We fly survey and watch missions over farmland and need a fixed-wing reconnaissance drone that our two-person field crews can run.
They work from meadows without a runway and travel in an estate car.

1. Volume: 25 aircraft a year.
2. Payload: any sensor up to 0.4 kg and 60 x 100 x 45 mm, looking straight down. The pilot also needs a live view forward.
3. At least one hour in the air at 60 km/h with full payload.
4. Take-off mass at most 5 kg, span at most 2.2 m.
5. It comes apart for transport without tools, with no piece over 1.25 m long.
6. It must suit our launcher: a 15 degree ramp and a 150 N bungee, let go by a pedal. The cord ends in a steel ring of 4 mm wire. Speed at release is 14 m/s. Nobody holds the aircraft.
7. It lands on short grass at a sink rate of 1 m/s with full payload. Whatever shields the downward sensor from grit must be replaceable from outside.
8. Gusts and pull-outs of 4.5 g at take-off mass.
9. Dry weather, -10 to +35 °C.
10. A switch on the outside, at least 0.5 m from any propeller, must cut the drive. A short circuit in the payload must not take away the flight controls.

The maker is a small builder of unmanned aircraft with milling, turning, sheet cutting, several kinds of 3D printing, composite lay-up and an electronics bench. Moulders, casters, foundries and stockists of tube, motors and radios are within reach.

## Design

**What 14 m/s off the ramp asks of the wing**

The launcher sets the wing area. At the 5 kg limit, with a maximum lift coefficient of 1.1, a 2 m wing of 0.51 m² stalls at √(2 × 49 / (1.225 × 0.51 × 1.1)) = 11.9 m/s. A 1.6 m wing of the same chord has about 0.40 m² and stalls at 13.5 m/s, too close to 14. I take 2 m.

My flying mass target is 3.5 kg. Counting pieces gives an estimate of 3.7 kg plus 0.15 kg of leads. With a full payload in place of the light board camera that is about 4.2 kg, and the stall falls to about 11 m/s.

The sections are NACA 5412 at 4 degrees at the root and 3410 at 1 degree near the tip, so the root stalls first. I design each wing for 110 N of lift. Together that is 220 N, or 5.3 g at 4.2 kg.

**Where the propeller can live**

A propeller in the nose would spoil the forward view and stand beside the launch cord. Two motors on the wings would need power connections at joints that come apart every day. So one motor sits in the tail and pushes.

The thrust line is 150 mm above the skid soles and the blades reach 139.5 mm, which leaves 10.5 mm. With the skids ending about 0.5 m ahead, a fixed propeller would strike at little more than 1 degree nose up. I therefore use a folding 11 x 7 propeller and a speed controller that brakes the motor, so the blades trail aft for landing. The motor starts only after the ring has dropped off.

The outrunner takes 45 A at 14.8 V, 666 W. It is rated at 0.4 N m and 0.48 N m peak at 10,000 rpm. Static thrust is about 23 N, 0.56 of the loaded weight. At the peak, 503 W reach the shaft and 163 W become heat inside a nylon tail.

So the motor sits on a 2 mm aluminium cross, held off the bulkhead by four 10 mm phenolic standoffs. Stainless M3 screws pass through into captive lock nuts. A 770 mm² scoop feeds the bell, and air leaves by an opening under each tail panel and by the open stub.

The tail is a V at 35 degrees: two surfaces and two servos, where a fin and tailplane need three surfaces. An inverted V would put its tips 64 mm below the soles.

**Wings that come off by hand**

A one-piece wing breaks the 1.25 m limit. Each wing slides over two carbon joiners, 12 x 10.2 x 1,000 mm, which run through the fuselage unglued. They sit at z 151 and 155, above the payload room, which ends at z 74. A low wing would send them through it.

If lift spreads evenly over the exposed wing, its centre lies 540 mm out. At the inner collar, 52 mm out, the moment is 110 × 0.49 = 54 N m. Each tube has a section modulus of 81 mm³, so two see about 330 MPa when they share equally. One alone would see 660 MPa and could not hold the wing's pitch. In a pull-out the lift acts nearer the front joiner, so that one carries more than half. I ask the tube supplier for at least 500 MPa.

Each joiner has 5 mm of end play at both ends, because nylon shrinks more than carbon: about 3.3 mm over a metre from 20 to -10 °C. An M6 rod with a knob under the centre hatch draws each wing home. The aileron lead passes a 13 mm duct and is plugged in by hand.

**Shells for 25 aircraft a year**

Moulded composite shells would need a set of large moulds for 25 aircraft. Foamed filament prints lighter, but its skins are weaker and dent in daily handling. I choose powder-printed PA12. It needs no supports, so skin, ribs and spar collars come out as one piece.

Wing and tail skins are 0.8 mm, fuselage walls 0.9 mm, and 1.2 mm in the nose and battery bay. Every closed room needs a way out for powder, so the ribs are pierced. The longest sections are 344 mm including laps or pegs. Fuselage joints have 14 mm glued laps, which load the epoxy in shear; the nose is screwed on.

Flat pieces are laser-cut: plywood trays, aluminium plates, the stainless launch hook, ASA horns and foam.

**Control surfaces**

I take 25 m/s, 1.5 times cruise, as the fastest flight. An aileron at 35 degrees, with a hinge-moment coefficient of 0.35, needs 383 Pa × 0.338 × 0.0565² × 0.35 = 0.14 N m. A ruddervator needs about 0.09 N m. The micro servos give 0.2 N m rated and 0.41 N m peak through equal 16 mm arms. Each surface turns on a 3 mm carbon rod in two drilled end blocks.

**Cord, grass and payload**

The launch hook hangs in the belly 100 mm behind the nose. From there the cord's line passes within about 6 mm of the estimated centre of gravity, so the pull hardly pitches the aircraft.

Wheels catch in grass, and one central skid would cover the sensor. Two skids stand 49 mm either side of the centre. Each has 15 mm of closed-cell foam on top of a nylon ski. At 4.2 kg and 1 m/s there are 2.1 J to absorb. I estimate 6 mm of crush and a peak of 630 N, half on each skid. Keel girders and cross floors lead this into the sides and wing frames.

The sensor's pane lies in a well 23 mm above the soles, behind a deflector, with three screws from outside.

**Balance and supply**

The payload bay is centred at y 398, close to the estimated centre of gravity at 394 to 398, so payloads barely shift the balance. The 980 g battery slides 46 mm, which moves the balance by 46 × 0.98 / 3.85 = 12 mm.

The pack holds 14.8 × 14 = 207 Wh, of which I use 80%. With a lift-drag ratio of 10 and 60% drive efficiency, cruise takes about 115 W, plus 12 W for electronics. That gives 1.3 hours.

The arming switch in the port side turns the drive rail on. This feeds only the motor and the switch's lit ring. The servos' 4 A fuse is fed from ahead of it: on the drive rail, a fault in the switch would leave the aircraft uncontrolled in the air. The flight board reads the drive rail, and gives throttle only after it has seen the switch go from off to on with the stick at idle. Flight electronics have their own 5 V regulator and 2 A fuse. The mission computer and video transmitter have 1 A fuses of their own. The transmitter is screwed to an aluminium plate set in the starboard skin.

**Assembly and service**

Inserts, cooling plate, transmitter and switch go into the centre section first. Phase leads and tail servo leads are laid through slit eyes, and air hoses through the open ring frame, while the sections are still open. Then the fuselage is glued from the centre outward, and the tail, motor, trays, payload and skids follow. In the field the crew slides in the joiners, fits the wings, tightens two knobs, plugs in two leads, straps in and connects the battery, and latches the hatches.

**Check against the brief**

1. 25 a year: met; none of the pieces made for it needs a mould.
2. Payload: 0.4 kg in 60 x 100 mm fits the 66 x 110 mm opening, but a height of 45 mm has no clearance between the posts at z 29 and the front tray beam at z 74, so that beam must become shallower. The target is also missed for any sensor that can't look through a 30 mm port, or through acrylic, as thermal cameras can't. Each of these needs a payload tray with its own port and pane; how wide a port fits between the four posts is to be worked out. The pilot has a camera in the nose.
3. One hour: estimated at 1.3; to be tested, above all at -10 °C.
4. Mass: about 4.2 kg estimated, to be weighed; the bare aircraft is over my 3.5 kg target, and where to save 0.35 kg is to be worked out. Span: met, 2,000 mm.
5. Transport: met. The longest piece is the fuselage, 1,124 mm with blades folded.
6. Launcher: the ring fits a 4.5 mm throat, and release is about 1.27 times the stall speed; to be tested.
7. Landing: to be tested. The pane's change from outside is met.
8. 4.5 g: the joiners reach 5.3 g by calculation, if the tube holds 500 MPa and both share equally. The front one takes more, so its stress is to be worked out before release; they and the shells are to be load-tested.
9. Temperature: the joiners have the play they need. Motor and transmitter cooling are to be tested.
10. Switch: its place is met, 708 mm ahead of the propeller; that it cuts the drive is to be tested. Payload short: the fuses are separate; to be tested.

Some weak spots stay open. The scoop touches at about 12 degrees nose up; if the landing tests reach that, its floor must rise. The static margin is only an estimated 7 to 9%, so the centre of gravity must be measured, and the battery set by it, before the first flight. Worn skis must be peeled off their foam.

Two gaps I don't accept: the trays for other sensors and the shallower front tray beam. The model below doesn't have them yet, and they hold up its release.

At full power the transmitter may run some 60 K over still air on the ground, so at 35 °C its plate could burn a hand at about 95 °C. It therefore starts at its lowest power, and the flight board raises it only in flight, over a third core in its supply lead. The plate is to be measured at the lowest power before release.

Full current is for about 20 s after launch; longer could overheat the motor in its nylon tail, so the flight board must then hold it to the rated 0.4 N m. That limit isn't in the model yet.

design.py (build123d, millimetres) builds the pieces and their assembly, and ends with product, the parts list, where each made piece names the folder of its shop programs. Its other words: bodies: what moves as one, the first standing still; joins: how the copies of a body hold; joints: a tree, each at 0 in the pose drawn; after: joints that move first; holds_by: the pair that keeps a setting, or hand, or load; flexible: thin and springy; stops: copies that meet at the end of a range; loops: pins that close a linkage; springs: their two ends; cables: drawn only; order: each copy with the way it comes from, and how far; show: about six seconds of the product at work; comes_out: pulls right out; yearly: how many are made in a year; spec: the ratings, loads, sizes and flows of such a product; aside: pushed off its place meanwhile; drives: what moves each axis; tools: tool points with their payload; balances: it walks, flies, swims or balances. Part 1 of 4:

FILE: design.py
"""Fixed-wing reconnaissance drone: a printed V-tail pusher of 2 m span.

y runs aft from the nose, z up from the soles of the skids; +x is the port wing.
"""
import math
from bisect import bisect
from functools import cache
from itertools import pairwise

from build123d import *


# ---- Outer form
BACK = 175  # the flat back, from the front hatch to the stub
BELLY = 18  # the pod stands on two skids of this height
LENGTH = 990
THRUST_Z = 150  # in the middle of the stub
SHOULDER = 0.58  # fullness of the pod's corners; 0.55 is an ellipse
POD = [  # y, half width, belly, back, upper corner (across, up), lower corner (across, up)
    (0, 6, 94, 106, 5.5, 5.5, 5.5, 5.5),
    (3, 16, 84, 115, 14.5, 14, 14.5, 14.5),
    (11, 27.5, 70, 127, 24, 25, 24, 26),
    (22, 36.5, 58, 136, 30, 33, 30, 35),
    (44, 46.5, 44, 148, 34, 40, 35, 44),
    (64, 52, 36, 155, 35, 42, 37, 47),
    (90, 56.5, 28.5, 160.5, 35, 42, 38, 48),
    (128, 61, 22.5, 166, 34, 41, 38, 47),
    (170, 64, 19.3, 170, 32, 38, 38, 45),
    (230, 66.5, BELLY, 173.5, 29, 33, 37, 42),
    (296, 67, BELLY, BACK, 27, 30, 36, 40),
    (460, 67, BELLY, BACK, 27, 30, 36, 40),
    (586, 63, 29, BACK, 25, 27, 33, 37),
    (646, 59, 41, BACK, 23, 25, 31, 34),
    (710, 52, 56, BACK, 21, 22, 27, 30),
    (787, 43, 76, BACK, 18, 19, 22, 24),
    (880, 32, 99, BACK, 13, 14, 16, 17),
    (977, 20, 123, BACK, 5, 5, 9, 9),
    (LENGTH, 18, 125, BACK, 5, 5, 8, 8),
]
# A foil's row: place along the span, leading and trailing edge, their heights, camber, thickness
EDGE = 1.0  # thickness of a trailing edge
WING_TE = 586
ROOT_X, AILERON_X, TIP_X, HALF_SPAN = 145, 465, 805, 1000  # the wing is split at the first three
WING = (
    (ROOT_X, 298, WING_TE, 148, 128, 14.4, 34.6),  # NACA 5412 at 4 degrees
    (TIP_X, 340, WING_TE, 150, 145.7, 7.4, 24.6),  # NACA 3410 at 1 degree
)
FILLET = (
    (40, 266, 738, 147, 124, 8.8, 52),
    (56, 271, 698, 147.3, 125.2, 10.6, 47),
    (66, 275.5, 675, 147.5, 126, 11.6, 44),
    (76, 280.5, 654, 147.6, 126.5, 12.4, 41.5),
    (88, 285, 632, 147.7, 127, 13.1, 39.3),
    (101, 289, 615, 147.8, 127.3, 13.7, 37.5),
    (114, 292.5, 602.5, 147.9, 127.6, 14, 36.2),
    (128, 295.5, 592.5, 148, 127.8, 14.3, 35.2),
    WING[0],
)
WING_TIP = (
    WING[1],
    (850, 343.5, WING_TE, 150, 146.5, 7, 23.8),
    (880, 350.5, WING_TE, 150, 147, 6.5, 22.6),
    (905, 364, WING_TE, 150, 147.3, 5.8, 20.6),
    (930, 387, WING_TE, 149.8, 147.6, 4.8, 17.8),
    (951, 418, WING_TE, 149.5, 147.8, 3.7, 14.6),
    (967, 449, WING_TE, 149.2, 148, 2.7, 11.6),
    (982, 483, WING_TE, 148.8, 148, 1.6, 8.2),
    (992, 511, WING_TE, 148.4, 148, 0.8, 5.4),
    (HALF_SPAN, 538, WING_TE, 148, 148, 0, 2.6),
)
DIHEDRAL, TAIL_Z = 35, 155  # of each tail panel; the height at which their chord planes meet
TAIL_TE = 976
TAIL_ROOT, RUDDER_S, TAIL_TIP, TAIL_END = 40, 52, 346, 382  # along a panel
TAIL = (
    (32, 816, TAIL_TE, 0, 0, 0, 16.6),
    (52, 818.5, TAIL_TE, 0, 0, 0, 16.5),
    (106, 825.5, TAIL_TE, 0, 0, 0, 16),
    (164, 834, TAIL_TE, 0, 0, 0, 14.6),
    (221, 844.5, TAIL_TE, 0, 0, 0, 13),
    (277, 858.5, TAIL_TE, 0, 0, 0, 11.4),
    (318, 872, TAIL_TE, 0, 0, 0, 10.2),
    (TAIL_TIP, 885, TAIL_TE, 0, 0, 0, 9.2),
    (364, 896, TAIL_TE, 0, 0, 0, 7.6),
    (376, 907, TAIL_TE, 0, 0, 0, 5.4),
    (TAIL_END, 921, TAIL_TE, 0, 0, 0, 3),
)
SADDLE = ((12, 813, TAIL_TE, 4, 4, 0, 17), TAIL[0], (TAIL_ROOT, 817, TAIL_TE, 0, 0, 0, 16.6))

# ---- Printed shells
SIDES = (1, -1)  # port, starboard
SKIN = 0.8  # wing, tail and control surfaces
WALL, NOSE_WALL = 0.9, 1.2  # fuselage
FRAME, FRAME_W = 1.2, 7.5  # ring frames: thickness, depth from the outside
RIB_CAP = 2.8  # what a lightening hole leaves of a rib, skin included
PLAY = 0.3  # of a tube, rod or peg in its printed hole
LEAD_IN = 0.4
PEG_D, PEG_L = 3, 4
NOSE_Y, FRONT_Y, CENTRE_Y, CONE_Y, CAP_Y = 40, 250, 580, 787, 977  # section joints
LAP, LAP_GAP = 14, 0.15  # each glued fuselage joint is a spigot in the next section's skin: length, bond line
FORE_END = 300  # the forebody's loft runs on under the hatch's slope
REAR_RING_Y = 690
M2_INSERT, M3_INSERT, M6_INSERT = (3, 4), (4, 6), (8, 12.7)  # hole, length
M2_CLEAR, M3_CLEAR, M6_CLEAR = 2.4, 3.4, 6.6
BOSS_D, M2_BOSS_D, M3_NUT = 8, 6.4, (5.5, 4)  # the lock nut: across flats, high

# ---- Hatches and latches
SILL_Z, HATCH_END, HATCH_GAP, SILL = 133, 296, 1.5, 1.5
HATCH_WAY = Vector(0, 1, 1).normalized()  # the front hatch leaves along its slope, or swings up about its tongue
TONGUE_Y, TONGUE_W, TONGUE_T, TONGUE_L = 30, 20, 2, 6
HATCH_LUGS, LUG_L, LUG_T, LUG_H = [(way * 61.5, 228, SILL_Z) for way in SIDES], 8, 3, 6
LID_Y, LID_W, LID_L, LID_R, LID_T = 448, 78, 244, 33, 1.2  # the centre hatch
LEDGE_W, LEDGE_T = 4, 1.6
LID_RIM, LID_RIB = 4, 1  # under the lid: depth of its rim and cross ribs, their thickness
GIRDER_X, GIRDER_H, GIRDER_L, GIRDER_FOOT = 15, 11, 164, 6  # two flanged ribs from latch to latch: inner face, depth, length at that depth, flange
LATCH_TRAVEL, KNOB_D, FRONT_SLOT, LID_SLOT = 8, 7, 41, 33
KNOB_H, KNOB_WAIST = 10, 4.4  # the finger that draws a bolt lifts the hatch by the knob's head
LATCH_PAD, LATCH_W, LATCH_FLANGE, LATCH_BACK, LATCH_FRONT = 2, 17, 27, -38, 2  # the housing: its seat under the back, widths, ends
BOLT_W, BOLT_NOSE_W, BOLT_NOSE, BOLT_BODY, BOLT_H, BOLT_PLAY = 12, 7, 12.3, 8, 6, 0.2  # the play is on each side
BOLT_TOP = -LATCH_PAD - BOLT_PLAY
BOLT_FOOT = BOLT_TOP - BOLT_H
BOLT_RAMP, BOLT_CHAMFER = 3, 0.6  # under the nose, at 61 degrees; over it
LATCH_FLOOR, CATCH_Z, HATCH_LIP = 2.2, BOLT_TOP + PLAY, 1.8
SPRING_D, SPRING_WIRE, SPRING_FITTED, SPRING_FREE, SPRING_COILS, SPRING_POCKET = 4, 0.4, 22, 28, 15, 2
SPRING_Z, SPRING_SEAT = (BOLT_TOP + BOLT_FOOT) / 2, -BOLT_BODY - SPRING_FITTED
LATCH_PEGS = [(way * 10.5, -12) for way in SIDES]
LID_KNOB, FRONT_KNOB = 9.5, 10  # from a knob to the end of the centre hatch, and to the edge of the deck
LATCH_REACH = LID_L / 2 - LID_KNOB
LATCHES = [Pos(0, HATCH_END - FRONT_KNOB, BACK), Pos(0, LID_Y - LATCH_REACH, BACK) * Rot(0, 0, 180), Pos(0, LID_Y + LATCH_REACH, BACK)]

# ---- Spars and wing joint
JOINER_D, JOINER_BORE, JOINER_L = 12, 10.2, 1000
JOINER_END_PLAY = 5  # at each end; together they take up 3 of print, 1 of cut and 4.4 of cooling to -20 C, so both wings always seat
JOINERS = ((385, 155), (470, 151))  # y, z
SPAR_D, SPAR_BORE, SPAR_X, SPAR_L = 10, 8, 400, 500  # telescopes into the front joiner
COLLAR_L, POST_W = 12, 18
FUNNEL, FUNNEL_L, MOUTH = 2, 3.5, 1  # what leads a joiner into a hidden collar (a side, long) and into a root rib
LATTICE_BAYS, LATTICE_END = 4, 545
TIP_RIBS, TIP_SOLID = (850, 895, 940, 970), 14
WING_PEGS = (350, 427)
STUB_RIB, STUB_WEB = 2, 1.8
WING_SCREW, WING_BOLT_L, GUIDE_D = (427, 152), 125, 11  # y, z; a threaded rod in a guide tube
THUMB_X, THUMB_D, THUMB_T, THUMB_FLOOR, M6_NUT = 38, 26, 11, 3, (10, 5.2)  # the knob bears on the tube's end, under the centre hatch
DUCT_AT, DUCT_D = (448, 152), 13  # passes the aileron's loose lead with its plug
TAIL_SPAR_D, TAIL_SPAR_BORE, TAIL_SPAR_S = 4, 2, 6
TAIL_SPARS = ((845, 150), (900, 300))  # y, length
TAIL_RIBS = (150, 225, 300)
TAIL_PEG_Y = 906

# ---- Control surfaces
THROW = 35
AILERON_Y, AILERON_CUT, AILERON_LINK = 529.5, 521.5, 600  # hinge, face of the cut-out, plane of the pushrod
RUDDER_Y, RUDDER_CUT, RUDDER_LINK = 928, 921.7, 105
END_GAP, HINGE_D, AILERON_SOCKET, RUDDER_SOCKET = 1, 3, 12, 9
HINGE_FIT, HINGE_BLOCK = 3.1, 7  # the bearings are drilled to size
FLAP_CAP = 1.5  # what the powder's way leaves of a control surface's ribs and ends, skin included
LINK, HORN = 62, 16  # servo shaft to hinge; horn and servo arm are equally long
HORN_T, HORN_TAB, HORN_TOP = 2, (4, 19), 0.5
WIRE_D, WIRE_BEND, WIRE_HOOK, WIRE_END, WIRE_THREAD, HOOK_THREAD = 2, 3, 8.5, 7, 14, 4
CLEVIS_L, CLEVIS_W, HORN_HOLE = 17, 7, 2.05
SERVO_L, SERVO_T, SERVO_FOOT, SERVO_TOP, SERVO_OFFSET = 23, 12, -33, -10.5, 5.5  # 23 x 12 x 27.6 micro servo
SERVO_LUG, SERVO_LUG_T, SERVO_HOLES, ARM_X, ARM_T = -17, 2, 28, -5.3, 2
SERVO_Y = SERVO_OFFSET - LINK
COVER_X0, COVER_X1, COVER_L, COVER_T = -42, 8, 39, 1.5
COVER_Z = -SERVO_T / 2 - COVER_T
COVER_SCREWS = [(x, way * 14) for x in (-38.5, 4.5) for way in SIDES]
BAY_X0, BAY_X1, BAY_L = -34.5, -1, 34.4

# ---- Launch and landing
# A bungee of 150 N, let go by a pedal, draws it off a ramp of 15 degrees to 14 m/s; the motor starts when the ring has dropped off the hook
HOOK_Y, HOOK_T, HOOK_DROP, HOOK_THROAT = 100, 2, 8, 4.5  # so far forward that the cord's line passes close under the centre of gravity
HOOK_SLOT, HOOK_SEAT, HOOK_EAR, HOOK_RIBS = (-22, 14), 9, (5, 4), (71, 123)  # along the belly from the throat; height of its seat; length and height of an ear; y
# The skids' foam gives 60 kPa at a quarter: 4.2 kg that sink at 1 m/s press it in by 6 mm, with 630 N
SKID_X, SKID_W, SKID_H, SKI_T, SKI_BEND = 49, 15, 15, 1.5, 12
KEEL_Z, KEEL_WALL = SKID_H + SKI_T, 1.2
KEEL = ((252, 32), (267, KEEL_Z), (525, KEEL_Z), (570, 44))  # y, z of its underside
SKI = ((267, KEEL_Z), (282, KEEL_Z), (303, SKI_T), (505, SKI_T), (523, 7))  # y, z of its upper side
SKI_SCREW_Y, SKID_NOSE = 274.5, 288
FLOOR_YS, FLOOR_Z, BILGE_Z = (271, 322, 470, 515), 41, 60  # cross members between the keels; their ends run up to where the sides stand upright
KNEE_T = 1.6  # webs from the keels to the tray beams

# ---- Drive
MOTOR_Y, MOTOR_D, MOTOR_L, MOTOR_BASE, SHAFT_D, SHAFT_OUT = 933, 35, 38, 6, 5, 27  # its base looks forward
MOTOR_HOLES = [(r * math.cos(math.radians(a)), r * math.sin(math.radians(a)))  # M3 on 19 x 25
               for r, a in ((12.5, 45), (9.5, 135), (12.5, 225), (9.5, 315))]
MOTOR_VENTS, MOTOR_SPOKE = (8, 15), 8  # windows of the base: radii, and what stands between them
MOTOR_LEAD_Z, MOTOR_OUTLET_W = THRUST_Z - 21, 8.8
FIREWALL_T, FIREWALL_ARM, FIREWALL_HOLES = 2, 7, 30.5
FIREWALL_SCREWS = [(a * FIREWALL_HOLES / 2, THRUST_Z + b * FIREWALL_HOLES / 2) for a in SIDES for b in SIDES]
STANDOFF_D, STANDOFF_L, STANDOFF_SEAT = 7, 10, 1  # phenolic: they keep the motor's heat from the nylon
MOUNT_Y = MOTOR_Y - FIREWALL_T - STANDOFF_L  # where they bear
BULKHEAD_Y, BULKHEAD_T, BULKHEAD_EYE = MOUNT_Y + STANDOFF_SEAT, 2, 27  # the cabin's air leaves by the eye, into the motor's base
NUT_Y, NUT_BOSS_D, MOUNT_WEB = MOUNT_Y - 3, 11, (1.6, 14)  # where the nuts bear; thickness and length of the webs
LEAD_SLOT = (18, 7)  # passes three bullet plugs
SCOOP, SCOOP_R = ((886, 21, 80), (915, 20, 87), (945, 18, 101), (973, 15, 126)), 8  # y, half width, floor; its mouth has 770 mm2
GILL_AT, GILL = (948.5, 149), (44, 27, 8)  # an opening in each side, under the tail panel: y, z; length, height, radius
CAP_WALL, CAP_LIP, CAP_LUG = 1, 3.5, 2
CAP_SCREWS, CAP_PEGS = [(way * 9, 170.3) for way in SIDES], [(way * 11, 127.5) for way in SIDES]
PROP_Y, PROP_R, BLADE_PIVOT, BLADE_ROOT_W, BLADE_ROOT_R, PROP_PITCH = 1000, 139.5, 16, 7.6, 4.5, 178  # 11 x 7 inches
YOKE_W, YOKE_FRONT, SET_SCREW_Y, SHAFT_FLAT = 13, -13, -7, 2
BLADE = ((27, 11, 5), (38, 18, 3.8), (55, 24, 3), (80, 25, 2.4), (105, 21, 1.8), (125, 15, 1.3), (135, 9.5, 1), (PROP_R, 4, 0.8))  # radius, chord, thickness

# ---- Equipment
NOSE_SCREWS = [(way * x, z) for x, z in ((34.5, 119), (34, 73)) for way in SIDES]
NOSE_FRAME = 2
CAMERA_Z, CAMERA_W, LENS_D, CAMERA_Y0, CAMERA_Y1, CAMERA_SCREW_Y = 100, 19, 14, 12, 24, 18  # 19 x 19 micro camera
BRACKET_Y, BRACKET_T, BRACKET_SCREWS = 30, 2, [(way * 19, CAMERA_Z) for way in SIDES]
INLET_AT, INLET = (16, 71), (24, 9)
PITOT_AT, PITOT_D, PITOT_L, PITOT_MAST, PITOT_BEND = (125, 340, 137), 4, 37, 42, 8  # under the port wing root, where the air meets it squarely
STATIC_Y, STATIC_Z, STATIC_D = 740, 122, 3  # a port in each side of the boom, where the pressure is that of free air
HOSE_D, HOSE_X, BARB = 4, 2.6, (2.4, 4)
PLY, SLOT_W = 3, 3  # trays, and their slots for ties
BATTERY_TRAY_Z, BATTERY_TRAY_Y, BATTERY_TRAY_W, COUNTERSINK = 56, (49, 277), 96, 6.8
BATTERY_TRAY_SCREWS = [(way * x, y) for x, y in ((22, 57), (26, 178), (26, 271)) for way in SIDES]  # the last pair stands in the centre section
BATTERY_SIZE = (75, 93, 68)  # 4S5P of 18650 cells
BUFFER_Y, BUFFER_Z = 46, (85, 99)  # stops the battery in a nose-down landing
BATTERY_TRAVEL, BATTERY_TRIM = 46, 4  # it slides back from the buffer to balance the aircraft: the whole way, and as set
BATTERY_Y = BUFFER_Y + BATTERY_TRIM + BATTERY_SIZE[1] / 2
STOP_Y, STOP_SIZE = BUFFER_Y + BATTERY_TRAVEL + BATTERY_SIZE[1], (60, 9, 12)  # foam, ahead of the power board
PAD_T, PAD_Y = 3, (63, 172)  # foam under the battery
BATTERY_Z = BATTERY_TRAY_Z + PLY + PAD_T
TRAY_WINDOW = (50, 30, 6)  # under the power board: width, length, radius
STRAP_W, STRAP_T, STRAP_YS = 20, 1.2, (BATTERY_Y - 18, BATTERY_Y + 22)
BAY_Y, BAY = 398, (66, 110, 6)  # the payload bay lies under the centre of gravity; its opening: width, length, radius
BELLY_PLATE, BELLY_T = (80, 140, 6), 1.6
BELLY_SCREWS = [(a * 22, BAY_Y + b * 62) for a in SIDES for b in SIDES]
PAYLOAD_Z, PAYLOAD_SCREWS = 29, [(a * 24, BAY_Y + b * 44) for a in SIDES for b in SIDES]  # any payload is screwed to these four posts
SURVEY_Z, SURVEY_SIZE, SURVEY_HOLES, MOUNT_T = 41, (32, 32, 6), 26, 2
PORT_D, PANE_D, PANE_T, PANE_SCREW_R, WELL_D, WELL_H = 30, 48, 1.5, 20, 56, 5  # the pane lies at the top of a well
PANE_Z, PANE_SCREWS = BELLY + WELL_H, [(PANE_SCREW_R * math.sin(math.radians(a)), PANE_SCREW_R * math.cos(math.radians(a))) for a in (0, 120, 240)]
DEFLECTOR = (44, 24, 4)  # a wedge ahead of the well: width, length, height
AVIONICS_Z, AVIONICS_Y, AVIONICS_W = 85, (342, 528), 66
AVIONICS_SCREWS = [(way * 24, y) for y, _ in JOINERS for way in SIDES]
BOARD_T, BOARD_CORNER, SPACER_D, SPACER_H = 1.6, 3, 6, 5
POWER_Y, POWER_SIZE, POWER_HOLES = 227, (92, 56), (84, 48)
FLIGHT_Y, FLIGHT_SIZE, FLIGHT_HOLES = 427, (56, 60), (30.5, 30.5)
COMPUTER_Y, COMPUTER_SIZE, RADIO_Y, RADIO_SIZE = 362, (65, 30, 10), 494, (50, 30, 10)
TIE_W, TIE_T, TIE_XS = 3.6, 1, (-14, 14)
ESC_Y, ESC_Z, ESC_SIZE = 215, 32, (66, 30, 10)
GPS_Y, GPS_Z, GPS_SIZE = 612, 151, (30, 30, 10)
XT60, XT60_PITCH, XT60_HOLE = (15.6, 8.2, 8), 7.2, 4.5  # XT60 power connector, each half
SOCKET_AT, SOCKET_SIZE, PLUG_SIZE, PLUG_DEPTH = (23, 519), (10.4, 5.2, 20), (8, 2.8, 18), 9  # the ailerons' connectors stand on the avionics tray
WALL_PAD = 64.5  # the face of the pads on the side walls
RECEIVER_AT, RECEIVER_SIZE = (WALL_PAD, 449, 112), (6, 30, 18)
AIRSPEED_AT, AIRSPEED_SIZE = (WALL_PAD, 358, 90), (18, 18, 7)
SINK_AT, SINK, SINK_T, SINK_LEDGE, SINK_HOLES = (-67, 341, 91), (76, 54, 5), 1.5, 4, (66, 44)  # flush in the starboard side, under the wing: length, height, radius
SINK_SCREWS = [(SINK_AT[1] + a * SINK_HOLES[0] / 2, SINK_AT[2] + b * SINK_HOLES[1] / 2) for a in SIDES for b in SIDES]
VTX_AT, VTX_SIZE, VTX_AERIAL = (SINK_AT[0] + SINK_T, *SINK_AT[1:]), (26, 30, 8), 44  # its aerial stands clear above the plate
VTX_HOLES, VTX_THREAD = (20, 20), 4.5  # M2 on the usual 20 mm square
RADIO_AERIAL = (8, 75)  # a quarter wave: aft, then upright
SWITCH_AT, SWITCH_D, SWITCH_L, SWITCH_PANEL, SWITCH_WELL = (62, 292, 99), 12, 20, 3, 18  # sunk in a well, far from the propeller
EYE_RIM, EYE_SLIT = 4.5, 3.4  # cable eyes are slit, and wide enough for the plugs as well
MOTOR_EYE, BAY_EYE, SERVO_EYE = (0, 66.5, 20, 8), (47, 47, 18, 7), (39, 133, 11, 11)  # x, z, width, height
POWER_SOCKETS = {"battery": (8, -21), "motor": (8, 21), "flight board": (-25, 23.5), "video": (23, -23.5), "computer": (33, -23.5), "stop": (31, 23.5)}
FLIGHT_SOCKETS = {
    "starboard aileron": (-20, 25), "starboard ruddervator": (-10, 25), "throttle": (0, 25), "port ruddervator": (10, 25), "port aileron": (20, 25),
    "power": (0, -25), "computer": (17, -25), "airspeed": (-17, -25), "receiver": (23.5, -6), "radio": (23.5, 6),
    "satellite": (-23.5, 10), "debug": (-23.5, -10.5),
}


# ---- Surfaces
def between(rows, at):
    """The row at that place, on smooth curves through the given rows that never overshoot them."""
    k = min(max(bisect([r[0] for r in rows], at) - 1, 0), len(rows) - 2)
    rate = lambda j, i: (rows[j + 1][i] - rows[j][i]) / (rows[j + 1][0] - rows[j][0])

    def slope(j, i):
        p, q = rate(max(j - 1, 0), i), rate(min(j, len(rows) - 2), i)
        return 2 * p * q / (p + q) if p * q > 0 else 0

    h = rows[k + 1][0] - rows[k][0]
    t = (at - rows[k][0]) / h
    return (at, *((1 + 2 * t) * (1 - t) ** 2 * rows[k][i] + t * (1 - t) ** 2 * h * slope(k, i) + t * t * (3 - 2 * t) * rows[k + 1][i]
                  + t * t * (t - 1) * h * slope(k + 1, i) for i in range(1, len(rows[0]))))


def steps(start, end, count, crowd=1.0):
    """Places from start to end; crowd over 1 sets them closer at the start."""
    return [start + (end - start) * (k / (count - 1)) ** crowd for k in range(count)]


def pod_row(y, inset=0.0):
    """Half width, belly, back and corners of the pod, that far inside its skin."""
    rooted = [(math.sqrt(r[0] + 0.4), *r[1:]) for r in POD]
    at = lambda v: between(rooted, math.sqrt(v + 0.4))[1:]
    row, ahead = at(y), at(y + 0.1)
    side, low, high = (inset * math.hypot(1, (ahead[i] - row[i]) / 0.1) for i in range(3))
    corners = [max(size - less, 1.5) for size, less in zip(row[3:], (side, high, side, low))]
    return (row[0] - side, row[1] + low, row[2] - high, *corners)


def pod_section(y, inset=0.0):
    """The pod's outline across y: flat back, sides and belly, and four full corners."""
    w, z0, z1, ta, tb, ba, bb = pod_row(y, inset)
    corners = [((w - ta, z1), (w, z1), (w, z1 - tb)), ((w, z0 + bb), (w, z0), (w - ba, z0)),
               ((ba - w, z0), (-w, z0), (-w, z0 + bb)), ((-w, z1 - tb), (-w, z1), (ta - w, z1))]
    corners = [[Vector(x, y, z) for x, z in corner] for corner in corners]
    edges = []
    for k, (a, tip, b) in enumerate(corners):
        edges += [Edge.make_line(corners[k - 1][2], a), Edge.make_bezier(a, a + (tip - a) * SHOULDER, b + (tip - b) * SHOULDER, b)]
    return Wire(edges)


@cache
def pod(y0, y1, inset=0.0):
    """The pod from y0 to y1; with inset, the room inside a wall of that thickness."""
    places = steps(y0, y1, 8 + round((y1 - y0) / 30), 1.8) if y0 < 20 else steps(y0, y1, 3 + round((y1 - y0) / 45))
    return Solid.make_loft([pod_section(y, inset) for y in places])


@cache
def foil_row(rows, x):
    return between(rows, x)


def foil_heights(rows, x, y):
    """Lower and upper surface of a NACA four-digit foil at x, y."""
    _, le, te, z_le, z_te, camber, thick = foil_row(rows, x)
    u = min(max((y - le) / (te - le), 0), 1)
    mid = z_le + (z_te - z_le) * u + camber * ((0.8 * u - u * u) / 0.16 if u < 0.4 else (0.2 + 0.8 * u - u * u) / 0.36)
    half = 5 * thick * (0.2969 * math.sqrt(u) - 0.126 * u - 0.3516 * u ** 2 + 0.2843 * u ** 3 - 0.1036 * u ** 4) + EDGE * u / 2
    return mid - half, mid + half


def foil_section(rows, x):
    """The outline across x, from the trailing edge over the nose and back."""
    _, le, te = foil_row(rows, x)[:3]
    ys = [le + (te - le) * u for u in steps(0, 1, 15, 2)]
    points = [Vector(x, y, foil_heights(rows, x, y)[1]) for y in ys[::-1]] + [Vector(x, y, foil_heights(rows, x, y)[0]) for y in ys[1:]]
    return Wire([Edge.make_spline(points, parameters=list(range(len(points)))), Edge.make_line(points[-1], points[0])])


@cache
def foil(rows, x0, x1, count=2, crowd=1.0):
    """A wing or tail panel from x0 to x1."""
    return Solid.make_loft([foil_section(rows, x) for x in steps(x0, x1, count, crowd)], count == 2)


def room_heights(rows, x, y, inset):
    """Lower and upper surface of the room that lies that far inside a foil's skin."""
    ball = [(a * inset, b * inset, inset * math.sqrt(1 - a * a - b * b)) for a in (-0.7, -0.3, 0, 0.3, 0.7)
            for b in (-0.95, -0.8, -0.6, -0.4, -0.2, -0.1, 0, 0.1, 0.2) if a * a + b * b < 1]
    near = [(foil_heights(rows, x + a, y + b), h) for a, b, h in ball]
    return max(z[0] + h for z, h in near), min(z[1] - h for z, h in near)


def room_limit(rows, x, inset, gap, inside, outside):
    """The y between inside and outside at which the room has narrowed to gap."""
    for _ in range(18):
        y = (inside + outside) / 2
        low, high = room_heights(rows, x, y, inset)
        inside, outside = (y, outside) if high - low > gap else (inside, y)
    return inside


def room_section(rows, x, inset, y0=0, y1=LENGTH, gap=1.6, nose=0):
    """The room's outline across x, between y0 and y1."""
    _, le, te = foil_row(rows, x)[:3]
    deepest = le + 0.3 * (te - le)
    front, back = room_limit(rows, x, inset, nose or gap, deepest, le), room_limit(rows, x, inset, gap, deepest, te)
    ys = steps(max(front, y0), min(back, y1), 12, 2) if front > y0 else steps(y0, min(back, y1), 5)
    low, high = ([Vector(x, y, room_heights(rows, x, y, inset)[k]) for y in ys] for k in (0, 1))
    curve = lambda points: Edge.make_spline(points, parameters=list(range(len(points))))
    return Wire([curve(high), Edge.make_line(high[-1], low[-1]), curve(low[::-1]), Edge.make_line(low[0], high[0])])


@cache
def foil_room(rows, x0, x1, count, inset, y0=0, y1=LENGTH, gap=1.6, nose=0):
    """The room inside a panel; with a deeper inset, a tunnel through its ribs."""
    return Solid.make_loft([room_section(rows, x, inset, y0, y1, gap, nose) for x in steps(x0, x1, count)], count == 2)


def window(rows, x, y0, y1, inset=RIB_CAP):
    """A lightening hole through the rib at x."""
    return Solid.extrude(Face(room_section(rows, x, inset, y0, y1, 3)).moved(Pos(-2, 0, 0)), (4, 0, 0))


def flap_section(rows, x, hinge_y, inset):
    """A control surface across x: the foil behind the hinge, with a round nose."""
    te = foil_row(rows, x)[2]
    ys = steps(hinge_y, room_limit(rows, x, inset, 1.4, hinge_y, te) if inset else te, 5)
    low, high = ([Vector(x, y, room_heights(rows, x, y, inset)[k]) for y in ys] for k in (0, 1))
    nose = (low[0] + high[0]) / 2 - Vector(0, (high[0].Z - low[0].Z) / 2, 0)
    curve = lambda points: Edge.make_spline(points, parameters=list(range(len(points))))
    return Wire([curve(high), Edge.make_line(high[-1], low[-1]), curve(low[::-1]), Edge.make_three_point_arc(low[0], nose, high[0])])


def mid_height(rows, x, y):
    return sum(foil_heights(rows, x, y)) / 2


# ---- Plain shapes and planes
def block(x0, x1, y0, y1, z0=-30, z1=200):
    return Solid.make_box(x1 - x0, y1 - y0, z1 - z0, Plane((x0, y0, z0)))


def slab(y0, y1, z0=-30, z1=200):
    """All between two stations of the fuselage."""
    return block(-200, 200, y0, y1, z0, z1)


def rib(x0, x1, y0=0, y1=LENGTH):
    """All between two stations of a panel."""
    return block(x0, x1, y0, y1)


def rod(d, start, end):
    way = Vector(end) - Vector(start)
    return Solid.make_cylinder(d / 2, way.length, Plane(start, z_dir=way))


def peg(at, way, length=PEG_L):
    """A locating peg with a lead-in, rooted 0.6 behind its face."""
    at, way = Vector(at), Vector(way).normalized()
    tip = Solid.make_cone(PEG_D / 2, PEG_D / 2 - LEAD_IN, LEAD_IN, Plane(at + way * (length - LEAD_IN), z_dir=way))
    return rod(PEG_D, at - way * 0.6, at + way * (length - LEAD_IN)).fuse(tip)


def bore(d, mouth, end, lead=LEAD_IN):
    """A hole with a lead-in at its mouth."""
    mouth, way = Vector(mouth), (Vector(end) - Vector(mouth)).normalized()
    cone = Solid.make_cone(d / 2 + lead + 0.1, d / 2, lead + 0.1, Plane(mouth - way * 0.1, z_dir=way))
    return rod(d, mouth + way * lead, end).fuse(cone)


def funnel(d, x, at, past=0.0):
    """A cone that narrows outboard to d at x; past lengthens its mouth."""
    length = FUNNEL_L + past
    return Solid.make_cone(d / 2 + FUNNEL * length / FUNNEL_L, d / 2, length, Plane((x - length, *at), z_dir=(1, 0, 0)))


def prism(outline, x0, x1):
    """An outline in y and z, from x0 to x1."""
    return Solid.extrude(Face(Wire.make_polygon([(x0, y, z) for y, z in outline])), (x1 - x0, 0, 0))


def corners(holes, y=0):
    """The four holes of a board."""
    return [(a * holes[0] / 2, y + b * holes[1] / 2) for a in SIDES for b in SIDES]


def station(y):
    """The plane across the fuselage; sketches on it are in x and z, and extrude toward the nose."""
    return Plane.XZ.offset(-y)


def other_side(shape):
    return shape.mirror(Plane.YZ)


def canopy(above=0.0, ahead=0.0):
    """All over the sill and ahead of the slope that ends the front hatch."""
    z0, z1 = SILL_Z + above, BACK + 10
    y = lambda z: HATCH_END - (BACK - z) - ahead
    return Solid.extrude(Face(Wire.make_polygon([(-200, -5, z0), (-200, y(z0), z0), (-200, y(z1), z1), (-200, -5, z1)])), (400, 0, 0))


def spigot(y):
    """The lap of a fuselage joint: it stands aft from the frame at y into the next section, and narrows toward its end."""
    ring = lambda y0, y1, inset: Solid.make_loft([pod_section(y0, inset), pod_section(y1, inset + LAP_GAP)], True)
    return ring(y - FRAME / 2, y + LAP, WALL + LAP_GAP).cut(ring(y - FRAME, y + LAP + 1, 2 * WALL + LAP_GAP))


def hinge_frame(rows, x0, x1, hinge_y, link_x):
    """A linkage's place: origin on the hinge, X along it, Y from the servo's shaft to the hinge."""
    a, b = (Vector(x, hinge_y, mid_height(rows, x, hinge_y)) for x in (x0, x1))
    origin = a + (b - a) * ((link_x - x0) / (x1 - x0))
    servo = Vector(link_x, hinge_y - LINK, foil_heights(rows, link_x, hinge_y - LINK)[0] - COVER_Z if rows is WING else 0)
    return Plane(origin, x_dir=b - a, z_dir=(b - a).cross(origin - servo)).location


AILERON_HINGE = hinge_frame(WING, AILERON_X, TIP_X, AILERON_Y, AILERON_LINK)
RUDDER_HINGE = hinge_frame(TAIL, RUDDER_S, TAIL_TIP, RUDDER_Y, RUDDER_LINK)
TAIL_PANEL = Pos(0, 0, TAIL_Z) * Rot(0, -DIHEDRAL, 0)
HOOK = Pos(0, HOOK_Y, pod_row(HOOK_Y)[1]) * Rot(math.degrees(math.atan(pod_row(HOOK_Y + 0.5)[1] - pod_row(HOOK_Y - 0.5)[1])), 0, 0)
FIREWALL_NUTS = [Plane((x, NUT_Y, z), x_dir=(x, 0, z - THRUST_Z), z_dir=(0, -1, 0)) for x, z in FIREWALL_SCREWS]  # x points away from the shaft
BOOM_TAPER = pod_row(STATIC_Y)[0] - pod_row(STATIC_Y + 1)[0]
STATIC_PORTS = [Plane((way * (pod_row(STATIC_Y)[0] + 0.2), STATIC_Y, STATIC_Z), z_dir=(way, BOOM_TAPER, 0)).location for way in SIDES]


def on_hinge(hinge, x):
    """The point of a hinge line at that place along the span."""
    plane = Plane(hinge)
    return plane.origin + plane.x_dir * ((x - plane.origin.X) / plane.x_dir.X)


def end_bearings(hinge, x0, x1):
    """Mouth and inner end of both bearings of the control surface between x0 and x1."""
    return [(on_hinge(hinge, x), on_hinge(hinge, x + way * (HINGE_BLOCK + 1))) for x, way in ((x0 + END_GAP, 1), (x1 - END_GAP, -1))]


AILERON_BEARINGS, RUDDER_BEARINGS = end_bearings(AILERON_HINGE, AILERON_X, TIP_X), end_bearings(RUDDER_HINGE, RUDDER_S, TAIL_TIP)
WING_TIP_BEARING = on_hinge(AILERON_HINGE, TIP_X), on_hinge(AILERON_HINGE, TIP_X + AILERON_SOCKET + 1)
TAIL_TIP_BEARING = on_hinge(RUDDER_HINGE, TAIL_TIP), on_hinge(RUDDER_HINGE, TAIL_TIP + RUDDER_SOCKET + 1)


# ---- Fuselage
def with_shell(outer, room, frames, opening):
    """A shell: the outer body less its room; what frames covers stays as a ring round the opening."""
    with BuildPart() as cells:
        add(room)
        add(frames, mode=Mode.SUBTRACT)
    with BuildPart() as shell:
        add(outer)
        add(cells.part, mode=Mode.SUBTRACT)
        add(opening, mode=Mode.SUBTRACT)
    return shell.part


@cache
def make_nose():
    """The payload nose: camera seat, slot for the hatch's tongue and cooling inlets."""
    skin = pod(0, FORE_END) & slab(-1, NOSE_Y, z1=SILL_Z)
    opening = pod(NOSE_Y - 4, NOSE_Y + 4, FRAME_W) & slab(NOSE_Y - 3, NOSE_Y + 3, z1=SILL_Z - FRAME_W)
    shell = with_shell(skin, pod(3, FORE_END, NOSE_WALL), [slab(NOSE_Y - NOSE_FRAME, FORE_END + 1), canopy(-SILL)], opening)
    with BuildPart() as fittings:
        with BuildSketch(station(NOSE_Y)):
            with Locations(*NOSE_SCREWS):
                Circle(BOSS_D / 2 + 0.5)
        extrude(amount=M3_INSERT[1] + 3)
        with BuildSketch(station(BRACKET_Y - BRACKET_T)):
            with Locations(*BRACKET_SCREWS):
                Circle(3.2)
        extrude(amount=BRACKET_Y - BRACKET_T)
        add(block(-TONGUE_W, TONGUE_W, 10, TONGUE_Y + 6, SILL_Z - 4, SILL_Z - 0.5))
        add(pod(2, FORE_END, NOSE_WALL / 2), mode=Mode.INTERSECT)
    with BuildPart() as nose:
        add(shell)
        add(fittings.part)
        with BuildSketch(station(NOSE_Y)):
            with Locations(*NOSE_SCREWS):
                Circle(M3_INSERT[0] / 2)
        extrude(amount=M3_INSERT[1] + 1.5, mode=Mode.SUBTRACT)
        with BuildSketch(station(BRACKET_Y - BRACKET_T)):
            with Locations(*BRACKET_SCREWS):
                Circle(M2_INSERT[0] / 2)
        extrude(amount=M2_INSERT[1] + 1.5, mode=Mode.SUBTRACT)
        with BuildSketch(station(CAMERA_Y0)):  # lens opening
            with Locations((0, CAMERA_Z)):
                Circle(LENS_D / 2 + PLAY)
        extrude(amount=CAMERA_Y0 + 1, mode=Mode.SUBTRACT)
        with BuildSketch(station(BRACKET_Y)):  # cooling inlets
            with Locations(*((way * INLET_AT[0], INLET_AT[1]) for way in SIDES)):
                SlotOverall(*INLET)
        extrude(amount=BRACKET_Y, mode=Mode.SUBTRACT)
        add([tongue(PLAY), tongue(PLAY).moved(Pos(0, TONGUE_T, 0))], mode=Mode.SUBTRACT)
        with BuildSketch(Plane.XY.offset(SILL_Z + 1)):  # the slot's flared mouth takes the tongue from above
            w = TONGUE_W / 2 + PLAY
            Polygon((-w, TONGUE_Y - 1), (w, TONGUE_Y - 1), (w + 3, TONGUE_Y + 4), (-w - 3, TONGUE_Y + 4), align=None)
        extrude(amount=-6, mode=Mode.SUBTRACT)
    return nose.part


def tongue(play=0.0):
    """The front hatch's slanted tongue; with play, its slot."""
    plane = Plane((0, TONGUE_Y, SILL_Z), x_dir=(1, 0, 0), z_dir=-HATCH_WAY)
    w, t = TONGUE_W + 2 * play, TONGUE_T + play
    return block(-w / 2, w / 2, -t / 2, t / 2, -1.5 - 4 * play, TONGUE_L + 8 * play).moved(plane.location)


def hatch_lug(at, play=0.0, flare=0.0):
    """A tapered lug of the front hatch, upright in front; its sloping back draws the hatch home. With play and flare, its countersunk socket."""
    def level(z, more=0.0):
        w, y0, y1 = LUG_T / 2 + z / 8 + play + more, -z / 12 - play - more, LUG_L + z + play + more
        return Wire.make_polygon([Vector(at) + (x, y, z) for x, y in ((-w, y0), (w, y0), (w, y1), (-w, y1))])

    return Solid.make_loft([level(0.6, 1.4 * flare), level(-1.5), level(-LUG_H)] if flare else [level(0.6), level(-LUG_H)], True)


def tray_posts(places, top):
    """Insert posts under a tray, each braced by a web."""
    with BuildPart() as posts:
        for y in sorted({y for _, y in places}):
            with BuildSketch(station(y + FRAME / 2)):
                with Locations((0, top)):
                    Rectangle(72, top + 5, align=(Align.CENTER, Align.MAX))
                RectangleRounded(38, 2 * top + 10, 5, mode=Mode.SUBTRACT)
            extrude(amount=FRAME)
        with BuildSketch(Plane.XY.offset(top)):
            with Locations(*places):
                Circle(BOSS_D / 2)
        extrude(amount=-top)
    return posts.part


@cache
def make_front_section():
    """The battery bay: an open boat with a sill for the hatch, tray posts, a buffer bar, the launch hook's seat and the speed controller's rails."""
    posts = BATTERY_TRAY_SCREWS[:4]
    skin = pod(0, FORE_END) & slab(NOSE_Y, FRONT_Y, z1=SILL_Z)
    frames = [slab(0, NOSE_Y + NOSE_FRAME), slab(FRONT_Y - FRAME, FORE_END + 1), canopy(-SILL), *(slab(y, y + FRAME, z1=BATTERY_TRAY_Z - 6) for y in HOOK_RIBS)]
    shell = with_shell(skin, pod(3, FORE_END, NOSE_WALL), frames, pod(NOSE_Y - 5, FRONT_Y + 5, FRAME_W))
    with BuildPart() as fittings:
        add([tray_posts(posts, BATTERY_TRAY_Z), slab(NOSE_Y, BUFFER_Y, *BUFFER_Z)])
        add(block(-BOSS_D / 2, BOSS_D / 2, HOOK_SLOT[0] - 9, HOOK_SLOT[1] + 12, -3, HOOK_SEAT).moved(HOOK))
        add(slab(HOOK_RIBS[1], HOOK_RIBS[1] + FRAME, z1=FLOOR_Z))
        add([block(x - 5.5, x + 5.5, y - 4, y + LUG_L + 4, z - 5, z - 0.5) for x, y, z in HATCH_LUGS])
        with BuildSketch(station(NOSE_Y + NOSE_FRAME)):
            with Locations(*NOSE_SCREWS):
                Circle(BOSS_D / 2 + 1)
        extrude(amount=NOSE_FRAME)
        with BuildSketch(Plane.XY.offset(ESC_Z)):
            with Locations((0, ESC_Y)), GridLocations(0, 20, 1, 2):
                Rectangle(ESC_SIZE[0] - 16, 2)
        extrude(amount=-ESC_Z)
        add(pod(2, FORE_END, NOSE_WALL / 2), mode=Mode.INTERSECT)
    with BuildPart() as section:
        add(shell)
        add(fittings.part)
        add(spigot(FRONT_Y) & slab(0, LENGTH, z1=SILL_Z - SILL - PLAY))
        with BuildSketch(station(NOSE_Y + NOSE_FRAME)):
            with Locations(*NOSE_SCREWS):
                Circle(M3_CLEAR / 2)
        extrude(amount=NOSE_FRAME, mode=Mode.SUBTRACT)
        with Locations(*((x, y, BATTERY_TRAY_Z) for x, y in posts)):
            Hole(M3_INSERT[0] / 2, M3_INSERT[1] + 1.5)
        add([hatch_lug(at, PLAY, 1.2) for at in HATCH_LUGS], mode=Mode.SUBTRACT)
        add(block(-TIE_W / 2 - 0.5, TIE_W / 2 + 0.5, ESC_Y - 20, ESC_Y + 20, ESC_Z - PLY - TIE_T - 0.8, ESC_Z - PLY), mode=Mode.SUBTRACT)
        add(block(-HOOK_T / 2 - LAP_GAP, HOOK_T / 2 + LAP_GAP, HOOK_SLOT[0] - LAP_GAP, HOOK_SLOT[1] + LAP_GAP, -3, HOOK_SEAT + 1).moved(HOOK), mode=Mode.SUBTRACT)
    return section.part


@cache
def make_launch_hook():
    """Drops through a slot in the belly and hangs by its ears; the slot's front takes the pull. Origin at the top of the throat, which opens aft."""
    (y0, y1), (ear, high) = HOOK_SLOT, HOOK_EAR
    with BuildPart() as hook:
        with BuildSketch(Plane.YZ) as outline:
            Polygon((y0 - ear, HOOK_SEAT + high), (y0 - ear, HOOK_SEAT), (y0, HOOK_SEAT), (y0, 0), (-5, -HOOK_DROP), (y1, -HOOK_DROP),
                    (y1, HOOK_SEAT), (y1 + ear, HOOK_SEAT), (y1 + ear, HOOK_SEAT + high), align=None)
            with Locations((y1, -HOOK_THROAT / 2)):
                SlotOverall(2 * y1, HOOK_THROAT, mode=Mode.SUBTRACT)
            fillet([v for v in outline.vertices() if v.Y > HOOK_SEAT + 1 or v.Y < -1 and not 1 < v.X < y1 - 1], 1.2)
            with Locations(((y0 + y1) / 2, HOOK_SEAT / 2 + 1)), GridLocations(11, 0, 3, 1):  # keys for the epoxy
                Circle(3, mode=Mode.SUBTRACT)
        extrude(amount=HOOK_T / 2, both=True)
    return hook.part


@cache
def wing_stub():
    """The port wing's root fillet: hollow, with webs over the joiners, the wing bolt's guide, the lead's duct and a rib to take the wing."""
    with BuildPart() as fittings:
        add([rib(30, ROOT_X, jy - STUB_WEB / 2, jy + STUB_WEB / 2) for jy, _ in JOINERS])
        add([rod(JOINER_D + 2.5, (30, *at), (ROOT_X, *at)) for at in JOINERS])
        add(rib(30, ROOT_X, CENTRE_Y - STUB_WEB, CENTRE_Y))  # the face to which the fillet's end is glued
        add([rod(d, (30, *at), (ROOT_X, *at)) for d, at in ((GUIDE_D, WING_SCREW), (DUCT_D + 2 * WALL, DUCT_AT))])
    with BuildPart() as stub:
        add(foil(FILLET, FILLET[0][0], ROOT_X, 9))
        add(foil_room(FILLET, 44, ROOT_X - STUB_RIB, 9, WALL, nose=6).cut(fittings.part), mode=Mode.SUBTRACT)
        add([window(FILLET, ROOT_X, *span, 4) for span in ((0, 370), (396, 417), (485, 545))], mode=Mode.SUBTRACT)
    return stub.part


def cable_eye(y, x, z, width, height, slit=90):
    """An open loop on a ring frame; leads are pressed in through its slit, which looks that way round from +x."""
    with BuildPart() as eye:
        with BuildSketch(station(y + 1.4)):
            with Locations((x, z)):
                RectangleRounded(width + 2 * EYE_RIM, height + 2 * EYE_RIM, EYE_RIM)
                RectangleRounded(width, height, 2, mode=Mode.SUBTRACT)
                Rectangle(width + EYE_RIM, EYE_SLIT, rotation=slit, align=(Align.MIN, Align.CENTER), mode=Mode.SUBTRACT)
        extrude(amount=2.4)
    return eye.part


def wall_pads(at, pitch, height):
    """Two upright pads on a side wall, to which a unit is taped."""
    x, y, z = at
    x0, x1 = sorted((x, math.copysign(70, x)))
    return [block(x0, x1, y + way * pitch / 2 - 3, y + way * pitch / 2 + 3, z - height / 2, z + height / 2) for way in SIDES]


def catch_way(place, edge):
    """A bolt's way down past the upright edge of the deck, and in under it."""
    w = BOLT_NOSE_W / 2 + 1
    return block(-w, w, 0, edge, -12, 1).fuse(block(-w, w, 0, BOLT_NOSE + 1, -12, CATCH_Z)).moved(place)


def keel(inset=0.0):
    """The flat-bottomed trough in the port bilge that carries a skid; with inset, the room in it."""
    (heel, _), (end, top) = KEEL[2:]
    outline = [(FLOOR_YS[0], KEEL_Z + inset), (heel - inset / 2, KEEL_Z + inset), (end - 2.4 * inset, top)] if inset else KEEL
    return prism([(outline[0][0], top + 4), *outline, (outline[-1][0], top + 4)], SKID_X - SKID_W / 2 + inset, SKID_X + SKID_W / 2 - inset)


def landing_webs():
    """What leads a landing from the keels into the sides and the wing's frames: a girder on each keel, floors across, and knees beside the payload opening."""
    inner = SKID_X - SKID_W / 2
    port = [block(inner, inner + KEEL_WALL, FLOOR_YS[0], FLOOR_YS[-1], 0, FLOOR_Z),
            *(block(BAY[0] / 2 + 0.5, 70, y - KNEE_T / 2, y + KNEE_T / 2, 0, AVIONICS_Z - 5) for y, _ in JOINERS)]
    return [*port, *(other_side(web) for web in port), *(slab(y - FRAME / 2, y + FRAME / 2, 0, FLOOR_Z) for y in FLOOR_YS)]

@cache
def centre_fittings():
    """What stands inside the centre section's skin."""
    (front, _), (rear, _) = JOINERS
    seat = BELLY + BELLY_T
    with BuildPart() as fittings:
        add([block(-70, 70, y - 1, y + 1, AVIONICS_Z - 11, AVIONICS_Z) for y in (front, rear)])  # tray beams
        with BuildSketch(Plane.XY.offset(AVIONICS_Z)):
            with Locations(*AVIONICS_SCREWS):
                Circle(BOSS_D / 2)
        extrude(amount=-10)
        add(tray_posts(BATTERY_TRAY_SCREWS[4:], BATTERY_TRAY_Z))
        port = [*(rod(JOINER_D + 3, (52, *at), (70, *at)) for at in JOINERS), *(funnel(JOINER_D + 3, 52, at) for at in JOINERS),
                rod(GUIDE_D, (THUMB_X, *WING_SCREW), (70, *WING_SCREW))]
        add(port + [other_side(shape) for shape in port])
        with BuildSketch(Plane.XY.offset(BACK - LID_T - LEDGE_T)):  # ledge of the centre hatch
            with Locations((0, LID_Y)):
                RectangleRounded(LID_W + 5, LID_L + 5, LID_R + 2.5)
        extrude(amount=5)
        add([block(-10, 10, 5, BOLT_NOSE + 4, -4, 0).moved(place).cut(canopy()) for place in LATCHES])  # catches
        with BuildSketch(Plane.XY.offset(seat + 2)):  # seat of the payload tray
            with Locations((0, BAY_Y)):
                RectangleRounded(2 * SKID_X - SKID_W + KEEL_WALL, BELLY_PLATE[1] + 6, BELLY_PLATE[2] + 3)
        extrude(amount=-seat - 2)
        with BuildSketch(Plane.XY.offset(seat + M3_INSERT[1] + 3)):
            with Locations(*BELLY_SCREWS):
                Circle(BOSS_D / 2)
        extrude(amount=-M3_INSERT[1] - 2)
        add([*wall_pads(RECEIVER_AT, 20, 18), *wall_pads(AIRSPEED_AT, 10, 16)])
        with BuildSketch(Plane.YZ.offset(SINK_AT[0])):  # seat of the transmitter's cooling plate
            with Locations(SINK_AT[1:]):
                RectangleRounded(SINK[0] + 5, SINK[1] + 5, SINK[2] + 2.5)
        extrude(amount=SINK_T + FRAME)
        add([rod(M2_BOSS_D, (SINK_AT[0], *at), (VTX_AT[0] + M2_INSERT[1] + 1, *at)) for at in SINK_SCREWS])
        x, y, z = SWITCH_AT
        add(rod(SWITCH_WELL + 3, (x - SWITCH_PANEL, y, z), (70, y, z)))
        add(pod(FRONT_Y, CENTRE_Y, WALL / 2), mode=Mode.INTERSECT)
    return fittings.part


@cache
def make_centre_section():
    """The avionics and payload bays, with both wing roots, the spar frames, two keels for the skids and the seats of both hatches."""
    with BuildPart() as skin:
        add(pod(FRONT_Y, CENTRE_Y))
        stub = wing_stub() & slab(FRONT_Y, CENTRE_Y)
        add([stub, other_side(stub), keel(), other_side(keel())])
        add(canopy(), mode=Mode.SUBTRACT)
    frames = [slab(CENTRE_Y - FRAME, LENGTH), canopy(-SILL, -2), *(slab(y - FRAME / 2, y + FRAME / 2) for y, _ in (*JOINERS, WING_SCREW)),
              *(slab(y - FRAME / 2, y + FRAME / 2, 0, BILGE_Z) for y in FLOOR_YS)]
    room, webs = pod(FRONT_Y, CENTRE_Y, WALL).fuse(keel(KEEL_WALL), other_side(keel(KEEL_WALL))), landing_webs()
    shell = with_shell(skin.part, room, frames + webs, pod(FRONT_Y - 5, CENTRE_Y + 5, FRAME_W).cut(*webs))
    holes = [*(bore(JOINER_D + PLAY, (ROOT_X, *at), (52, *at), MOUTH).fuse(funnel(JOINER_D + PLAY, 52, at, 0.2)) for at in JOINERS),
             bore(M6_CLEAR, (ROOT_X, *WING_SCREW), (THUMB_X - 1, *WING_SCREW), MOUTH), bore(DUCT_D, (ROOT_X, *DUCT_AT), (50, *DUCT_AT)),
             rod(M3_INSERT[0], (SKID_X, SKI_SCREW_Y, 0), (SKID_X, SKI_SCREW_Y, KEEL_Z + M3_INSERT[1] + 1.5)),
             *(rod(16, (55, y, z), (72, y, z)) for y, z in ((PITOT_AT[1], 150), (406, 150), (520, 148)))]  # powder and hose ways
    pitot, seat = Vector(PITOT_AT), BELLY + BELLY_T
    with BuildPart() as section:
        add(shell)
        add([centre_fittings(), spigot(CENTRE_Y), rod(PITOT_D + 5, pitot, pitot + (0, 0, 6))])
        with BuildSketch(Plane.XY.offset(KEEL_Z + KEEL_WALL / 2)):  # bosses for the skis' screws
            with Locations(*((way * SKID_X, SKI_SCREW_Y) for way in SIDES)):
                Circle(BOSS_D / 2)
        extrude(amount=M3_INSERT[1] + 2.5)
        for y, _ in JOINERS:  # the phase leads and their plugs pass through the port knees
            with BuildSketch(station(y + KNEE_T)):
                with Locations(BAY_EYE[:2]):
                    RectangleRounded(*BAY_EYE[2:], 3)
            extrude(amount=2 * KNEE_T, mode=Mode.SUBTRACT)
        with BuildSketch(Plane.YZ.offset(VTX_AT[0])):  # recess and window for the cooling plate
            with Locations(SINK_AT[1:]):
                RectangleRounded(SINK[0] + 2 * PLAY, SINK[1] + 2 * PLAY, SINK[2] + PLAY)
        extrude(amount=-SINK_T - 1, mode=Mode.SUBTRACT)
        with BuildSketch(Plane.YZ.offset(SINK_AT[0])):
            with Locations(SINK_AT[1:]):
                RectangleRounded(SINK[0] - 2 * SINK_LEDGE, SINK[1] - 2 * SINK_LEDGE, 14)
            with Locations(*SINK_SCREWS):
                Circle(M2_INSERT[0] / 2)
        extrude(amount=SINK_T + M2_INSERT[1] + 1.5, mode=Mode.SUBTRACT)
        with BuildSketch(Plane.XY.offset(BACK - LID_T)):
            with Locations((0, LID_Y)):
                RectangleRounded(LID_W + 2 * PLAY, LID_L + 2 * PLAY, LID_R + PLAY)
        extrude(amount=5, mode=Mode.SUBTRACT)
        with BuildSketch(Plane.XY.offset(BACK)):
            with Locations((0, LID_Y)):
                RectangleRounded(LID_W - 2 * LEDGE_W, LID_L - 2 * LEDGE_W, LID_R - LEDGE_W)
        extrude(amount=-12, mode=Mode.SUBTRACT)
        with BuildSketch(Plane.XY.offset(seat)):  # recess and opening of the payload bay
            with Locations((0, BAY_Y)):
                RectangleRounded(BELLY_PLATE[0] + 2 * PLAY, BELLY_PLATE[1] + 2 * PLAY, BELLY_PLATE[2] + PLAY)
        extrude(amount=-seat, mode=Mode.SUBTRACT)
        with BuildSketch():
            with Locations((0, BAY_Y)):
                RectangleRounded(*BAY)
        extrude(amount=BELLY + FRAME_W + 5, mode=Mode.SUBTRACT)
        with BuildSketch(Plane.XY.offset(seat)):
            with Locations(*BELLY_SCREWS):
                Circle(M3_INSERT[0] / 2)
        extrude(amount=M3_INSERT[1] + 1.5, mode=Mode.SUBTRACT)
        with Locations(*((x, y, AVIONICS_Z) for x, y in AVIONICS_SCREWS), *((x, y, BATTERY_TRAY_Z) for x, y in BATTERY_TRAY_SCREWS[4:])):
            Hole(M3_INSERT[0] / 2, M3_INSERT[1] + 1.5)
        add(holes + [other_side(hole) for hole in holes], mode=Mode.SUBTRACT)
        x, y, z = SWITCH_AT
        add([catch_way(LATCHES[0], FRONT_KNOB), *(catch_way(place, LID_KNOB + PLAY) for place in LATCHES[1:]), bore(PITOT_D + PLAY, pitot, pitot + (0, 0, 7)),
             rod(SWITCH_WELL, (x, y, z), (70, y, z)).fuse(rod(SWITCH_D + PLAY, (x - SWITCH_PANEL - 1, y, z), (x, y, z)))], mode=Mode.SUBTRACT)
    return section.part


@cache
def make_rear_section():
    """The boom behind the wing, with the ends of the fillets, cable eyes, the static ports' seats and a cradle for the satellite receiver."""
    with BuildPart() as skin:
        add(pod(CENTRE_Y, CONE_Y))
        stub = wing_stub() & slab(CENTRE_Y, CONE_Y)
        add([stub, other_side(stub)])
    frames = [slab(CONE_Y - FRAME, LENGTH), slab(REAR_RING_Y, REAR_RING_Y + SKIN)]
    shell = with_shell(skin.part, pod(CENTRE_Y, CONE_Y, WALL), frames, pod(CENTRE_Y - 5, CONE_Y + 5, FRAME_W))
    with BuildPart() as section:
        add(shell)
        with BuildSketch(station(GPS_Y + GPS_SIZE[1] / 2)):
            with Locations((0, GPS_Z - 1)):
                Rectangle(GPS_SIZE[0] + 3, BACK - WALL / 2 - GPS_Z + 1, align=(Align.CENTER, Align.MIN))
            with Locations((0, GPS_Z)):
                Rectangle(GPS_SIZE[0] + 1, BACK, align=(Align.CENTER, Align.MIN), mode=Mode.SUBTRACT)
        extrude(amount=GPS_SIZE[1])
        eye = cable_eye(REAR_RING_Y, *SERVO_EYE, 180)
        add([cable_eye(REAR_RING_Y, *MOTOR_EYE), eye, other_side(eye), spigot(CONE_Y)])
        add([rod(BOSS_D, (0, 0, -3), (0, 0, 0)).moved(place) for place in STATIC_PORTS])
        add([bore(STATIC_D + PLAY, (0, 0, 0), (0, 0, -4)).moved(place) for place in STATIC_PORTS], mode=Mode.SUBTRACT)
    return section.part


def scoop(inset=0.0):
    """The scoop under the tail, which turns outside air up onto the motor's bell; with inset, the way through it."""
    sections = []
    for y, half, floor in SCOOP:
        top = pod_row(y)[1] + 12 + SCOOP_R
        with BuildSketch(station(y - inset * (y == SCOOP[0][0]))) as section:
            with Locations((0, floor + inset)):
                RectangleRounded(2 * (half - inset), top - floor - inset, SCOOP_R - inset, align=(Align.CENTER, Align.MIN))
        sections.append(section.sketch.wire())
    return Solid.make_loft(sections)
